Subject: New biopsy cassette for our histology laboratories

Hello,

We supply histology laboratories and need a single-use tissue cassette with six compartments and a hinged lid, about 3,000,000 a year. Today small biopsies are wrapped or laid between foam pads, and pieces get lost or mixed up. We want neither wraps nor pads.

Each compartment takes a piece of up to 8 x 6 mm, 3 mm thick. Fragments of 0.4 mm and more must stay in their own compartment. Liquid has to pass from above and below, with at least 15% of the screened areas open, so that our processing times hold. The cassette sees formalin, ethanol, xylene and molten paraffin for about 12 hours at up to 65 °C, then a cold plate at -10 °C. It must sink in every bath and drain between them.

After processing, the lid is thrown away. The tray is laid on the flat ledge of a steel embedding mould and filled with wax, which must lock to it. It then holds the block in a microtome clamp, which presses lengthwise with up to 50 N. Clamps, baskets and moulds take a tray of 41 x 28.5 x 6 mm, within 0.3 mm. Our printers need a face at 45 degrees on one end, with a flat field of at least 24 x 5.5 mm.

Shut, the cassette may take up 48 mm of length and 8 mm of height in the basket. Empty, it should weigh no more than 5 g, since the trays stay in the archive for years.

Staff work with gloves. The lid should shut with 15 N or less and stand open by itself during loading. It must not release below 5 N of lift, in the baths either, nor need more than 15 N. Taking it off must need no tool and no more than 25 N.

Regards,
Purchasing, laboratory consumables

**Design reasoning**

## Two lives for one tray

The cassette is first a closed strainer and then the back of a wax block. Only the tray has the second life, so everything that must survive embedding and clamping belongs to it, and whatever sticks out for the fingers belongs to the lid. The loads are small: 50 N lengthwise from the clamp, up to 15 N at the latch and up to 25 N as the lid comes off. The hard parts are the fine openings, the hot baths and a latch that a gloved thumb can work.

## A plastic that sinks and ignores xylene

Polypropylene, at about 0.9 g/cm³, floats in formalin. Polystyrene sinks there but dissolves in xylene. Acetal weighs 1.41 g/cm³, stands all the listed baths at 65 °C and is springy enough for snaps, so both pieces are acetal. Strong decalcifying acids attack it, and users must be told.

At 3,000,000 a year, with well over a thousand small holes in each cassette, injection moulding in multi-cavity tools is the natural process. There are two mouldings and no bought parts.

## Six cells in what the slope leaves over

The 45 degree face takes 4.8 mm of the length and the hinge needs a bay behind it. That leaves 26 x 24.9 mm inside the walls. Three columns of two would give cells of about 8 x 12 mm, but the latch needs a box 7 mm wide and 3.6 mm deep at the middle of the rear wall. It would fall wholly in one cell and leave only about 8.2 mm for an 8 mm sample.

Two columns of three share the box between two cells. Each cell is 12.55 x 7.7 mm at the rim and 5.2 mm deep. The rear pair are L-shaped, but still offer 9.3 x 6.8 mm at the floor, clear of the box and the side boss.

The tray is 40.1 mm long, and two ears at the rear corners bring it to 41.2 mm. One degree of draft leaves an underside of about 39.9 x 28.3 mm for the mould's ledge.

A solid wedge under the writing face would add about 0.7 g (19 mm² x 26 mm x 1.41 g/cm³), take the cassette to 5.2 g and invite sink marks where the printer works. It is hollow instead, with a 0.9 mm shell. Four vents through the highest part of its roof let air out as wax is poured.

## Holes small enough to hold, webs thick enough to fill

The holes are 0.28 mm square at the outer faces. They widen toward the cells, to 0.36 mm in the lid and 0.32 mm in the floor, which frees the mould's pins. In the floor the taper also locks the wax: a plug that sets in a hole is wider above than below, so the block cannot pull straight off.

Pitch is the real trade. With holes of 0.26 mm at 0.62 mm the field would be 17.6% open, but the lid's webs would shrink to 0.28 mm on the cell side. At 0.72 mm those webs would be 0.38 mm and fill more surely, but the field would be only 0.26²/0.72² = 13% open, short of the 15% asked. I choose holes of 0.28 mm at 0.70 mm, with webs of 0.34 mm there and a field 0.8 mm thick. The open area is then 0.28²/0.70² = 16%. There are 948 holes in the floor and 660 in the lid.

The lid's plate is 1.1 mm thick. Its six mesh panels are sunk 0.3 mm, between solid bars 2 mm wide that feed them with melt.

## Closing the gaps over the dividers

A flat plate on the dividers would leak wherever it lifted. Rims under the lid therefore follow each cell wall at 0.15 mm, round the corner bosses too, and reach 0.8 mm down. Along the rear wall and the latch box they deepen to 1.5 mm, so they start to guide the lid sooner.

Everything outside the cells must drain as well. The hinge bay has ten slots in its floor, the bosses are bored right through and the latch box empties through a window in the rear wall.

## A hinge that can be taken apart

A film hinge would save a moulding, but the lid would have to be torn off and would leave a ragged edge on the tray. A separate pin would add a third piece. I use two bumps of R0.9 on posts under the lid, which snap into R1 sockets in the side walls. The bumps reach x = 13.5 mm and the sockets' lips stand at about 13.18 mm, so each side springs 0.3 mm. Once in, they have 0.1 mm of play all round and carry no steady stress in hot wax.

The lid's nose is rounded to R2.35 about the axis and turns with 0.2 mm to spare at the bay's front. At 98 degrees the lid's top meets the bay's front edge. Its centre of gravity is then about 4 mm in front of the axis, yet still over the tray, so the lid stays open and the tray does not tip. Pushed further, it levers on that edge and prises the bumps out.

## A latch that shares its bending

An interference fit would relax during 12 hours at 65 °C. A hook can sit almost unstressed, so one short finger under the lid's tab catches below a bar in the rear wall. The overlap is 0.5 mm and the preload only 0.03 mm.

The finger is 0.55 mm thick, with 2.17 mm between its root and the hook. If it took the whole 0.5 mm alone, its strain would be 1.5 x 0.55 x 0.5 / 2.17² = 8.8%, too much for repeated use. The plate must therefore bow and tilt the hook out. I estimate about 3% in the finger's R0.4 roots on that basis.

The finger stands 1.2 mm off the bar. With the bumps out, it can swing round the bar into the latch box, and a bevel on the plate rides over the ears. Finger and tab leave with the lid, so nothing but the ears projects from the tray in the clamp.

## What the moulds ask

The tray needs no side slide. Steel from below forms the window and the sockets' lips, leaving through grooves that narrow to 1.3 mm at the socket, where the bumps are 1.6 mm wide and cannot drop through. The shallow sockets strip off the core. The lid needs one side slide, for the hook.

Assembly is one stroke: the tray lies in a nest, cells upward, and the lid is pressed straight down until bumps and hook click.

## Check against the brief

The model still has the latch estimated at 6.6 N; the stronger latch called for below is not yet in it.

- **Samples:** met; the rear cells are the tightest, at 9.3 x 6.8 mm for a piece of 8 x 6 mm, and 5.2 mm deep for its 3 mm.
- **Fragments of 0.4 mm:** met as drawn. The holes are 0.28 mm at their narrowest, just under 0.4 mm from corner to corner, and the lid's front can rise only 0.1 mm. The holes must be measured once moulded: at 0.27 mm the mesh is only 0.27²/0.70² = 14.9% open, and at 0.29 mm a thin 0.4 mm flake can slip through from corner to corner (0.41 mm). Only holes of 0.272 to 0.282 mm serve both needs, so the moulder must first show that this can be held; if not, hole and pitch must change.
- **Open area:** met as drawn within the mesh, 0.28²/0.70² = 16% against 15%, but not over the lid's whole panels, which are only about 12% open, nor over the cells' whole floors, at about 14%: does the 15% count there too? If so, the mesh must be laid out anew. Processing times need a trial, and the lid's thin webs, 0.34 mm, need a filling trial before moulds are ordered.
- **Baths, sinking and cold plate:** acetal stands the baths and stays tough at -10 °C. At 1.41 g/cm³ it sinks even in strong formalin, at about 1.1 g/cm³, but trapped air could float the cassette. Its 4.5 g displace 4.5/1.41 = 3.2 cm³, so in water about 1.3 cm³ of air is enough. Venting and draining are to be tested.
- **Tray size:** met, 41.2 x 28.5 x 6 mm, though a moulding tolerance of 0.1 mm uses up the margin in length.
- **Wax lock:** to be tested.
- **Printing field:** met, about 27.5 x 6.5 mm flat at 45 degrees, against 24 x 5.5 mm.
- **Shut size:** met, 43.6 mm long and 7.1 mm high, against 48 and 8 mm.
- **Mass:** met, 4.5 g of the 5 g allowed.
- **Clamp:** to be tested. The slots run lengthwise, so straight strips of the bay's floor carry the force. If the floor took it all at the slots, 50 N / 11.5 mm² gives 4.3 MPa, but a jaw that presses above the floor adds bending. The hollow writing end has no floor, so its shell and side walls must carry the force there. That stress and the bending have to be worked out before release.
- **Shutting:** estimated at 6.7 N, to be tested. If it rises in step with the stronger latch called for below, it comes to 6.7 x 11/6.6 = 11 N, still under 15 N.
- **Release:** missed in hot wax. On the bench it is estimated at 6.6 N, to be tested. Bending the finger alone on a stiff root would take about 27 N sideways at the hook, so this is the least certain figure. In hot wax the stiffness falls from about 2,800 to 1,600 MPa and the release to 6.6 x 1,600/2,800 = 3.8 N, which misses the 5 N. Before moulds are ordered, the latch must be made to hold about 11 N on the bench, which leaves 11 x 1,600/2,800 = 6.3 N in hot wax. Its finger and hook have to be worked out anew, as strain and shutting force will rise. 
- **Standing open:** met at the full 98 degrees only. The free hinge will not hold the lid part open.
- **Removal:** estimated at 17 N pulled straight, less when levered; to be tested.
- **Gloves:** not shown. The tab offers 17.6 x 3.5 mm, and gloved staff must try its grip.

design.py (build123d, millimetres) builds the pieces and their assembly, and ends with product, the parts list, where each made piece names the folder of its shop programs. Its other words: bodies: what moves as one, the first standing still; joins: how the copies of a body hold; joints: a tree, each at 0 in the pose drawn; after: joints that move first; holds_by: the pair that keeps a setting, or hand, or load; stops: copies that meet at the end of a range; followers: pushed along until they touch; order: each copy with the way it comes from, and how far; show: about six seconds of the product at work; comes_out: pulls right out; limbs: a latch, tab or flap that bends as part of its piece; yearly: how many are made in a year; spec: the ratings, loads, sizes and flows of such a product; turn: leaves its place by turning.

FILE: design.py
"""Six-compartment mesh biopsy cassette: a base and a snap-in hinged lid, both moulded in acetal."""
from math import asin, atan2, degrees, hypot, radians, tan

from build123d import *


# Tray; with its ears it has the 41 x 28.5 x 6 trade size that microtome clamps, baskets and embedding moulds take
WIDTH, LENGTH, HEIGHT = 28.5, 40.1, 6
WALL, CORNER_R = 1.25, 0.8
DRAFT, LEAST_DRAFT, SHUT_OFF_DRAFT = 1, 0.5, 3
PLAY = 0.2  # between base and lid, each moulded within 0.1
INNER_W = WIDTH - 2 * WALL
EAR_W, EAR_L, EAR_H, EAR_R, EAR_EDGE_R = 3.7, 1.1, 2.3, 0.6, 0.5

# Writing face at 45 degrees, and the vents behind it; the moulds' matt grain on this face and the lid is drawn smooth
SLOPE, SLOPE_EDGE_R = 4.8, 0.4
TOE_H = HEIGHT - SLOPE
SHELL = 0.9  # wall round the hollow under the slope
VENT_W, VENT_L, VENT_Y, VENT_XS = 1.2, 0.8, 5.85, (-8.4, -6.4, 6.4, 8.4)

# Cells
DIVIDER, CELL_PITCH, FIRST_DIVIDER_Y = 0.9, 8.6, 13.55
DIVIDER_YS = [FIRST_DIVIDER_Y + i * CELL_PITCH for i in range(3)]
CELL_YS = [y + CELL_PITCH / 2 for y in DIVIDER_YS]
CELL_W, CELL_L = (INNER_W - DIVIDER) / 2, CELL_PITCH - DIVIDER
CELL_R, FLOOR_R = 0.4, 0.15
CELL_X, INNER_REAR = (DIVIDER + CELL_W) / 2, CELL_YS[-1] + CELL_L / 2
BOSS_D, SIDE_BOSS_D, SIDE_BOSS_X, BOSS_HOLE_D = 2.5, 2.3, 12.9, 1.2
CENTRE_BOSSES = [(0, y) for y in DIVIDER_YS]
SIDE_BOSSES = [(side * SIDE_BOSS_X, y) for y in DIVIDER_YS[1:] for side in (-1, 1)]

# Mesh: each square hole widens toward its cell, which frees its pin and eases the flow
HOLE = 0.28
LID_HOLE_DRAFT, FLOOR_HOLE_DRAFT = 3, 1.5
HOLE_PITCH = 0.7
MESH_T = 0.8
FLOOR_COLUMNS, FLOOR_ROWS, FLOOR_MARGIN = 17, 10, 0.5

# Hinge bay
BAY_FRONT, BAY_REAR, BAY_R = 7.35, FIRST_DIVIDER_Y - DIVIDER / 2, 0.3
BAY_RIB_H = 2.2
SLOT_W, SLOT_L, SLOT_PITCH, SLOTS = 1, 4, 2, 5  # flow slots each side of the rib

# Hinge: two bumps on posts snap 0.3 a side behind the lips of sockets in the side walls, and turn there with play
PIVOT_Y, PIVOT_DROP = 9.9, 1.25
PIVOT_Z = HEIGHT - PIVOT_DROP
SOCKET_R, SOCKET_X = 1, 12.6
BUMP_R = SOCKET_R - PLAY / 2
GROOVE_W, GROOVE_INNER_X, GROOVE_OUTER_X = 1.7, 12.2, 13.65  # at the tray's underside
NOTCH_L, NOTCH_DEPTH, NOTCH_H, NOTCH_R, NOTCH_ANGLE = 2.4, 0.28, 1.4, 0.4, 13
POST_T, POST_R, POST_HEEL, POST_ROOT_R = 1, 1.2, 1.8, 0.3

# Latch box, which drains through the window under the catch bar
BOX_W, BOX_FRONT, BOX_WALL, SILL_H = 7, 35.3, 0.8, 0.8
WINDOW_W, WINDOW_H, RECESS, BAR_H = 5.6, 5.2, 0.15, 2.2
SILL_Y, CATCH_LAND, RAMP_L, RAMP_H = 38.3, 0.25, 0.4, 1.7
BAR_Y, CATCH_Z = LENGTH - RECESS, HEIGHT - BAR_H

# Lid plate
LID_T, SHOULDER_Y = 1.1, 13.1
NOSE_W = INNER_W - 2 * PLAY  # 0.4 narrower than the bay, to swing clear of the drafted walls
NOSE_R, NOSE_EDGE_R, NOSE_LIP = PIVOT_DROP + LID_T, 0.3, 0.3
TAB_W, TAB_L, TAB_R = 17.6, 3.5, 3.2
REAR_BEVEL = 0.6  # rides over the ears when the lid swings about the bar
PANEL_W, PANEL_L, PANEL_X, PANEL_DRAFT = 11.3, 6.6, 6.65, 5
LID_COLUMNS, FIRST_COLUMN_X = 15, 1.45
# Each panel: y of its front row, then for each row the holes left out at the inner and at the outer end
LID_ROWS = {15: [(1, 1)] + 6 * [(0, 0)] + [(1, 1), (2, 2)],
            23.65: [(2, 2)] + 6 * [(0, 0)] + [(1, 1)],
            32.3: [(2, 2), (1, 1), (0, 0)] + 5 * [(5, 0)]}

# Under the lid; the rims follow the cell walls more closely than a mesh hole is wide
RIM_GAP, RIM_T, RIM_H, RIM_DRAFT = 0.15, 0.55, 0.8, 7
GUIDE_T, GUIDE_H, GUIDE_END_X = 1, 1.5, 11
PEG_D, PEG_H, PEG_R = BOSS_HOLE_D - 2 * PLAY, 0.7, 0.25

# Latch finger, a thin leaf with rounded roots; it stands off the bar, so that it can also swing round it into the latch box
FINGER_W, FINGER_L = 4.8, 3.2
FINGER_T, FINGER_R = 0.55, 0.4
FINGER_GAP, HOOK_OVERLAP, HOOK_LAND = 1.2, 0.5, 0.2
HOOK_PRELOAD = 0.03  # the hook's back presses up on the bar and draws the plate onto the dividers
HOOK_BACK, HOOK_LEAD = 10, 20  # degrees from level and from upright
FINGER_Y, HOOK_Y = BAR_Y + FINGER_GAP, BAR_Y - HOOK_OVERLAP

# The open lid leans on the front edge of the bay
OPEN = round(180 - degrees(asin(NOSE_R / hypot(PIVOT_Y - BAY_FRONT, PIVOT_DROP)) + atan2(PIVOT_DROP, PIVOT_Y - BAY_FRONT)), 1)
LIFT_OFF = 10


def downward(sketch, z, depth, angle=DRAFT, radius=0):
    """Each face of the sketch, extruded down from height z with draft; radius rounds the lower edges."""
    prisms = []
    for face in sketch.faces():
        with BuildPart() as prism:
            extrude(Pos(Z=z) * face, -depth)
            draft(prism.faces().filter_by(Axis.Z, reverse=True), Plane.XY.offset(z), -angle)
            if radius:
                fillet(prism.edges().group_by(Axis.Z)[0], radius)
        prisms.append(prism.part)
    return prisms


def crosswise(profile, width, angle):
    """A side profile, extruded to that width at z = 0; a positive draft angle narrows it upward."""
    with BuildPart() as prism:
        extrude(profile, width / 2, both=True)
        draft(prism.faces().filter_by(Axis.X), Plane.XY, angle)
    return prism.part


def both_sides(points):
    return [(side * x, y) for x, y in points for side in (-1, 1)]


def band(width, front, rear, radius=0):
    """A rectangle on the centre line, from y = front to y = rear."""
    with BuildSketch() as shape:
        with Locations((0, (front + rear) / 2)):
            Rectangle(width, rear - front)
        if radius:
            fillet(shape.vertices(), radius)
    return shape.sketch


def cell_outlines(inset=0):
    """The six cells, round the bosses and the latch box, drawn in from their walls by inset."""
    with BuildSketch() as cells:
        with Locations(both_sides((CELL_X, y) for y in CELL_YS)):
            Rectangle(CELL_W - 2 * inset, CELL_L - 2 * inset)
        with Locations(CENTRE_BOSSES):
            Circle(BOSS_D / 2 + inset, mode=Mode.SUBTRACT)
        with Locations(SIDE_BOSSES):
            Circle(SIDE_BOSS_D / 2 + inset, mode=Mode.SUBTRACT)
        add(band(BOX_W + 2 * inset, BOX_FRONT - inset, LENGTH), mode=Mode.SUBTRACT)
        fillet(cells.vertices(), CELL_R)
    return cells.sketch


def window():
    """The recess and the opening in the rear wall, which leave the catch bar with a bevelled underside."""
    with BuildSketch(Plane.YZ) as profile:
        Polygon((SILL_Y, 0), (LENGTH + EAR_L, 0), (LENGTH, HEIGHT), (BAR_Y, HEIGHT), (BAR_Y, CATCH_Z), (BAR_Y - CATCH_LAND, CATCH_Z),
                (INNER_REAR, WINDOW_H), (INNER_REAR - PLAY, WINDOW_H), align=None)
    return crosswise(profile.sketch, WINDOW_W, DRAFT)


def grooves(height):
    """A groove rises into each socket, narrower than the bump; the steel that forms the socket's lip leaves through it."""
    with BuildSketch(Plane.YZ) as profile:
        with Locations((PIVOT_Y, 0)):
            Trapezoid(GROOVE_W, height, 90 - SHUT_OFF_DRAFT, align=(Align.CENTER, Align.MIN))
    return crosswise(profile.sketch, 2 * GROOVE_OUTER_X, LEAST_DRAFT) - crosswise(profile.sketch, 2 * GROOVE_INNER_X, -SHUT_OFF_DRAFT)


def mesh_hole(angle):
    """From the mesh's outer face at z = 0 down into the cell."""
    with BuildSketch() as square:
        Rectangle(HOLE, HOLE)
    return downward(square, 0, MESH_T + PLAY, -angle)


def floor_holes():
    """A grid in each cell, without its corner holes and clear of the latch box."""
    grid = [(i, j) for i in range(FLOOR_COLUMNS) for j in range(FLOOR_ROWS)
            if 0 < i < FLOOR_COLUMNS - 1 or 0 < j < FLOOR_ROWS - 1]
    points = [(CELL_X + (i - (FLOOR_COLUMNS - 1) / 2) * HOLE_PITCH, y + (j - (FLOOR_ROWS - 1) / 2) * HOLE_PITCH)
              for y in CELL_YS for i, j in grid]
    return both_sides((x, y) for x, y in points if x > BOX_W / 2 + FLOOR_MARGIN or y < BOX_FRONT - FLOOR_MARGIN)


def lid_holes():
    return both_sides((FIRST_COLUMN_X + i * HOLE_PITCH, y + j * HOLE_PITCH)
                      for y, rows in LID_ROWS.items() for j, (inner, outer) in enumerate(rows)
                      for i in range(inner, LID_COLUMNS - outer))


def make_base():
    slope = Plane((0, 0, TOE_H), x_dir=(1, 0, 0), z_dir=(0, -1, 1))
    hole = mesh_hole(FLOOR_HOLE_DRAFT)
    with BuildPart() as base:
        # Body and writing face
        with BuildSketch(mode=Mode.PRIVATE) as outline:
            add(band(WIDTH, 0, LENGTH, CORNER_R))
        add(downward(outline, HEIGHT, HEIGHT))
        split(bisect_by=slope, keep=Keep.BOTTOM)
        fillet(base.faces().filter_by(slope)[0].edges().sort_by(Axis.Z)[:-1], SLOPE_EDGE_R)

        # Ears
        with BuildSketch(mode=Mode.PRIVATE) as ears:
            with Locations(both_sides([((WIDTH - EAR_W) / 2, 0)])):
                add(band(EAR_W, INNER_REAR - EAR_R, LENGTH + EAR_L, EAR_R))
        add(downward(ears, HEIGHT, EAR_H, radius=EAR_EDGE_R))

        # Hollow under the slope
        with BuildPart(mode=Mode.SUBTRACT):
            extrude(band(INNER_W, SHELL, BAY_FRONT - SHELL), HEIGHT - SHELL, taper=DRAFT)
            split(bisect_by=slope.offset(-SHELL), keep=Keep.BOTTOM)

        # Vents
        with BuildSketch(Plane.XY.offset(HEIGHT - SHELL)):
            with Locations([(x, VENT_Y) for x in VENT_XS]):
                Rectangle(VENT_W, VENT_L)
        extrude(amount=SHELL, taper=DRAFT, mode=Mode.SUBTRACT)

        # Six cells; the bosses where the dividers meet are cored right through, so that they drain
        add(downward(cell_outlines(), HEIGHT, HEIGHT - MESH_T, radius=FLOOR_R), mode=Mode.SUBTRACT)
        with BuildSketch(mode=Mode.PRIVATE) as boss_holes:
            with Locations(CENTRE_BOSSES + SIDE_BOSSES):
                Circle(BOSS_HOLE_D / 2)
        add(downward(boss_holes, HEIGHT, HEIGHT), mode=Mode.SUBTRACT)

        # Hinge bay with its rib and flow slots
        with BuildSketch(mode=Mode.PRIVATE) as bay:
            add(band(INNER_W, BAY_FRONT, BAY_REAR))
            with Locations(CENTRE_BOSSES[0]):
                Circle(BOSS_D / 2, mode=Mode.SUBTRACT)
            fillet(bay.vertices(), BAY_R)
        add(downward(bay, HEIGHT, HEIGHT - MESH_T, radius=FLOOR_R), mode=Mode.SUBTRACT)
        with BuildSketch(Plane.XY.offset(MESH_T)):
            add(band(DIVIDER, BAY_FRONT, FIRST_DIVIDER_Y - BOSS_HOLE_D / 2))
        extrude(amount=BAY_RIB_H - MESH_T, taper=DRAFT)
        with BuildSketch(mode=Mode.PRIVATE) as slots:
            with Locations(both_sides([(CELL_X, (BAY_FRONT + BAY_REAR) / 2)])):
                with GridLocations(SLOT_PITCH, 0, SLOTS, 1):
                    Rectangle(SLOT_W, SLOT_L)
        add(downward(slots, MESH_T, MESH_T), mode=Mode.SUBTRACT)

        # Sockets, with lead-in notches above and grooves below
        with BuildSketch(mode=Mode.PRIVATE) as notches:
            with Locations((0, PIVOT_Y)):
                RectangleRounded(INNER_W + 2 * NOTCH_DEPTH, NOTCH_L, NOTCH_R)
        add(downward(notches, HEIGHT, NOTCH_H, NOTCH_ANGLE), mode=Mode.SUBTRACT)
        with Locations([Location((side * SOCKET_X, PIVOT_Y, PIVOT_Z), (0, 0, 90 + side * 90)) for side in (-1, 1)]):
            Sphere(SOCKET_R, mode=Mode.SUBTRACT)
        add(grooves(PIVOT_Z), mode=Mode.SUBTRACT)

        # The latch box and the window leave the catch bar between them; a ramp leads the hook over it
        add(downward(band(BOX_W - 2 * BOX_WALL, BOX_FRONT + BOX_WALL, INNER_REAR), HEIGHT, HEIGHT - SILL_H), mode=Mode.SUBTRACT)
        add(window(), mode=Mode.SUBTRACT)
        with BuildSketch(Plane.YZ):
            Polygon((BAR_Y - RAMP_L, HEIGHT), (BAR_Y, HEIGHT - RAMP_H), (LENGTH, HEIGHT - RAMP_H), (LENGTH, HEIGHT), align=None)
        extrude(amount=WINDOW_W / 2, both=True, mode=Mode.SUBTRACT)

        # Mesh floors
        with Locations(floor_holes()):
            add(hole, rotation=(180, 0, 0), mode=Mode.SUBTRACT)
    return base.part


def make_lid():
    """z = 0 is the underside of the plate."""
    hole = mesh_hole(LID_HOLE_DRAFT)
    with BuildPart() as lid:
        # Plate and tab
        with BuildSketch() as plan:
            add(band(WIDTH, SHOULDER_Y, LENGTH))
            fillet(plan.vertices().group_by(Axis.Y)[-1], CORNER_R)
            add(band(TAB_W, LENGTH, LENGTH + TAB_L))
            fillet(plan.vertices().group_by(Axis.Y)[-1], TAB_R)
        extrude(amount=LID_T, taper=DRAFT)
        with BuildSketch(Plane.YZ.offset(TAB_W / 2), Plane.YZ.offset(-WIDTH / 2)):
            Polygon((LENGTH - REAR_BEVEL, 0), (LENGTH, 0), (LENGTH, REAR_BEVEL), align=None)
        extrude(amount=(WIDTH - TAB_W) / 2, mode=Mode.SUBTRACT)

        # Two posts under a nose that is rounded about the hinge axis; its lip is low, so that it bows as the bumps snap in
        with BuildPart() as nose:
            with BuildSketch(Plane.YZ):
                with Locations((PIVOT_Y, -PIVOT_DROP)):
                    Circle(POST_R)
                    Polygon((-POST_R, 0), (POST_R, 0), (POST_HEEL, PIVOT_DROP), (-POST_R - PLAY, PIVOT_DROP), align=None)
            extrude(amount=NOSE_W / 2, both=True)
            with BuildSketch(Plane.XZ) as between_posts:
                Trapezoid(NOSE_W - 2 * POST_T, PIVOT_DROP + NOSE_R, 90 - DRAFT, align=(Align.CENTER, Align.MAX))
                fillet(between_posts.vertices().group_by(Axis.Y)[-1], POST_ROOT_R)
            extrude(amount=-LENGTH, mode=Mode.SUBTRACT)
            with BuildSketch(Plane.YZ):
                with Locations((PIVOT_Y, -PIVOT_DROP)):
                    Circle(NOSE_R)
                    Rectangle(FIRST_DIVIDER_Y - PIVOT_Y, NOSE_R, align=Align.MIN)
                Polygon((0, -NOSE_LIP), (PIVOT_Y - POST_R, -NOSE_LIP), (PIVOT_Y - POST_R + NOSE_LIP, 0), (LENGTH, 0), (0, HEIGHT),
                        align=None, mode=Mode.INTERSECT)
            extrude(amount=NOSE_W / 2, both=True)
            lower_flanks = downward(band(NOSE_W, 0, LENGTH), -PIVOT_DROP, HEIGHT)[0]
            add(lower_flanks + lower_flanks.mirror(Plane.XY.offset(-PIVOT_DROP)), mode=Mode.INTERSECT)
            fillet(nose.edges().filter_by(Axis.Y).group_by(Axis.Z)[-1], NOSE_EDGE_R)
        with BuildPart():
            with Locations([Location((side * SOCKET_X, PIVOT_Y, -PIVOT_DROP), (0, 0, 90 + side * 90)) for side in (-1, 1)]):
                Sphere(BUMP_R)
            Box(NOSE_W - POST_T, 2 * LENGTH, 2 * HEIGHT, mode=Mode.SUBTRACT)

        # Rims that enter the cells, and rise to guide walls along the rear wall and round the latch box
        with BuildSketch(mode=Mode.PRIVATE) as rims:
            add(cell_outlines())
            offset(amount=-RIM_GAP)
        with BuildSketch(mode=Mode.PRIVATE) as guides:
            add(band(2 * GUIDE_END_X, INNER_REAR - RIM_GAP - GUIDE_T, LENGTH))
            add(band(BOX_W + 2 * (RIM_GAP + GUIDE_T), BOX_FRONT - RIM_GAP - GUIDE_T, LENGTH))
        with BuildPart():
            add(downward(rims, 0, GUIDE_H, RIM_DRAFT))
            with BuildPart(mode=Mode.SUBTRACT):
                add(downward(cell_outlines(RIM_GAP + RIM_T), 0, GUIDE_H, -DRAFT))
                add(downward(band(WIDTH, 0, LENGTH), -RIM_H, GUIDE_H))
                add(downward(guides, 0, HEIGHT, RIM_DRAFT), mode=Mode.SUBTRACT)

        # Pegs that enter the side bosses
        with BuildSketch(mode=Mode.PRIVATE) as pegs:
            with Locations(SIDE_BOSSES):
                Circle(PEG_D / 2)
        add(downward(pegs, 0, PEG_H, radius=PEG_R))

        # Latch finger: the hook has a lead-in, and a back that lets go only when the plate is bowed by lifting the tab
        back_z, heel_y = HOOK_PRELOAD - BAR_H, FINGER_Y + FINGER_T
        tip_z = back_z - HOOK_OVERLAP * tan(radians(HOOK_BACK))
        lead_y = HOOK_Y + (FINGER_L + tip_z - HOOK_LAND) * tan(radians(HOOK_LEAD))
        with BuildSketch(Plane.YZ, mode=Mode.PRIVATE) as finger:
            Polygon((FINGER_Y, 0), (FINGER_Y, back_z), (BAR_Y, back_z), (HOOK_Y, tip_z), (HOOK_Y, tip_z - HOOK_LAND),
                    (lead_y, -FINGER_L), (heel_y, -FINGER_L), (heel_y, 0), align=None)
            with Locations((BAR_Y, 0)):
                Rectangle(TAB_L, LID_T / 2, align=Align.MIN)
            fillet(finger.vertices().filter_by_position(Axis.X, FINGER_Y - PLAY, heel_y + PLAY), FINGER_R)
        add(crosswise(finger.sketch, FINGER_W, -SHUT_OFF_DRAFT))

        # Sunk panels and their mesh
        with BuildSketch(mode=Mode.PRIVATE) as panels:
            with Locations(both_sides((PANEL_X, y) for y in CELL_YS)):
                Rectangle(PANEL_W, PANEL_L)
        add(downward(panels, LID_T, LID_T - MESH_T, PANEL_DRAFT), mode=Mode.SUBTRACT)
        with Locations([(x, y, MESH_T) for x, y in lid_holes()]):
            add(hole, mode=Mode.SUBTRACT)
    return lid.part


if __name__ == "__main__":
    assembly = Compound(children=[
        Location((0, 0, 0)) * make_base(),  # Base-1
        Location((0, 0, HEIGHT)) * make_lid(),  # Lid-1
    ])

FINGER_TOP = -0.05  # the finger bends from just under the plate
TAB_GRIP = [0, LENGTH + TAB_L - FINGER_R, HEIGHT]
product = {
    "name": "Six-compartment biopsy cassette",
    "yearly": 3000000,
    "pieces": {"Base": {"folder": "base", "material": "acetal (POM)", "finish": "#eb9bd0 plastic"},
               "Lid": {"folder": "lid", "material": "acetal (POM)", "finish": "#eb9bd0 plastic"}},
    "bodies": {"base": ["Base-1"], "lid": ["Lid-1"]},
    "joins": [["Lid-1", "Base-1", "snap"]],  # the bumps in their sockets: a snap that stays free to turn
    # The lid turns on its bumps. The latch holds it shut, and its weight holds it open against the stop.
    "joints": [{"name": "lid", "type": "turn-slide", "on": "base", "moves": "lid", "at": [0, PIVOT_Y, PIVOT_Z],
                "axis": [0, 0, 1], "about": [1, 0, 0], "range": {"turn": [0, OPEN], "slide": [0, LIFT_OFF]},
                "comes_out": True, "after": {"lid.turn": 90}, "holds_by": "hand"}],
    "limbs": [{"name": "latch", "of": "Lid-1", "box": [[-FINGER_W, HOOK_Y - PLAY, -HEIGHT], [FINGER_W, LENGTH + TAB_L, FINGER_TOP]],
               "at": [0, FINGER_Y + FINGER_T / 2, HEIGHT], "axis": [1, 0, 0], "range": [0, 12]}],
    "followers": [{"joint": "latch", "between": ["latch", "Base-1"], "toward": -1}],
    "stops": [{"joint": "lid.turn", "at": 0, "between": ["Lid-1", "Base-1"]},
              {"joint": "lid.turn", "at": OPEN, "between": ["Lid-1", "Base-1"]}],
    "order": [{"put": ["Base-1"]}, {"put": ["Lid-1"], "from": [0, 0, 1], "travel": LIFT_OFF}],
    "show": [{"move": {"lid.turn": 12}, "seconds": 1}, {"move": {"lid.turn": OPEN}, "seconds": 2},
             {"move": {"lid.turn": 12}, "seconds": 2}, {"move": {"lid.turn": 0}, "seconds": 1}],
    "spec": {
        "size": [WIDTH, LENGTH + TAB_L, HEIGHT + LID_T], "grams": 4.5,
        "mates": [],
        "wetted": ["Base-1", "Lid-1"], "meets": ["water", "formalin", "ethanol", "xylene", "paraffin"],
        "range_c": [-10, 65], "celsius": [-10, 65], "drop_mm": 900,
        "loads": [{"on": "Base-1", "newtons": 50, "way": [0, -1, 0], "at": [WIDTH / 4, LENGTH, HEIGHT / 2]}],  # microtome jaw, as a point
        "acts": [{"act": "lift", "mate": "bench", "grip": "Base-1", "at": [WIDTH / 2, LENGTH / 2, HEIGHT / 2],
                  "curve": [[0, 0.05], [50, 0.05]], "source": "worked"},
                 {"act": "unlatch and open lid", "joint": "lid.turn", "from": 0, "to": OPEN, "grip": "Lid-1", "at": TAB_GRIP,
                  "hold": "Base-1", "by": ["latch"], "source": "worked",
                  "curve": [[0, 0], [0.5, 4.2], [1.3, 6.6], [1.4, 1.1], [1.7, 1.2], [2, 0.1], [4, 0.01], [84, 0], [OPEN, 0]]},
                 {"act": "press lid shut", "joint": "lid.turn", "from": OPEN, "to": 0, "grip": "Lid-1",
                  "at": [0, INNER_REAR, HEIGHT + LID_T], "hold": "Base-1", "by": ["latch"], "source": "worked",
                  "curve": [[OPEN, 0], [4, 0], [1.8, 3.2], [0.9, 6.7], [0.8, 3.5], [0.2, 5.6], [0.1, 0], [0, 5]]},
                 {"act": "pull open lid off", "joint": "lid.slide", "from": 0, "to": LIFT_OFF, "grip": "Lid-1", "at": TAB_GRIP,
                  "hold": "Base-1", "by": [["Lid-1", "Base-1"]], "source": "worked",
                  "curve": [[0, 0], [0.1, 0.02], [0.35, 17], [0.8, 6], [1.6, 0.02], [LIFT_OFF, 0.02]]}]},
}
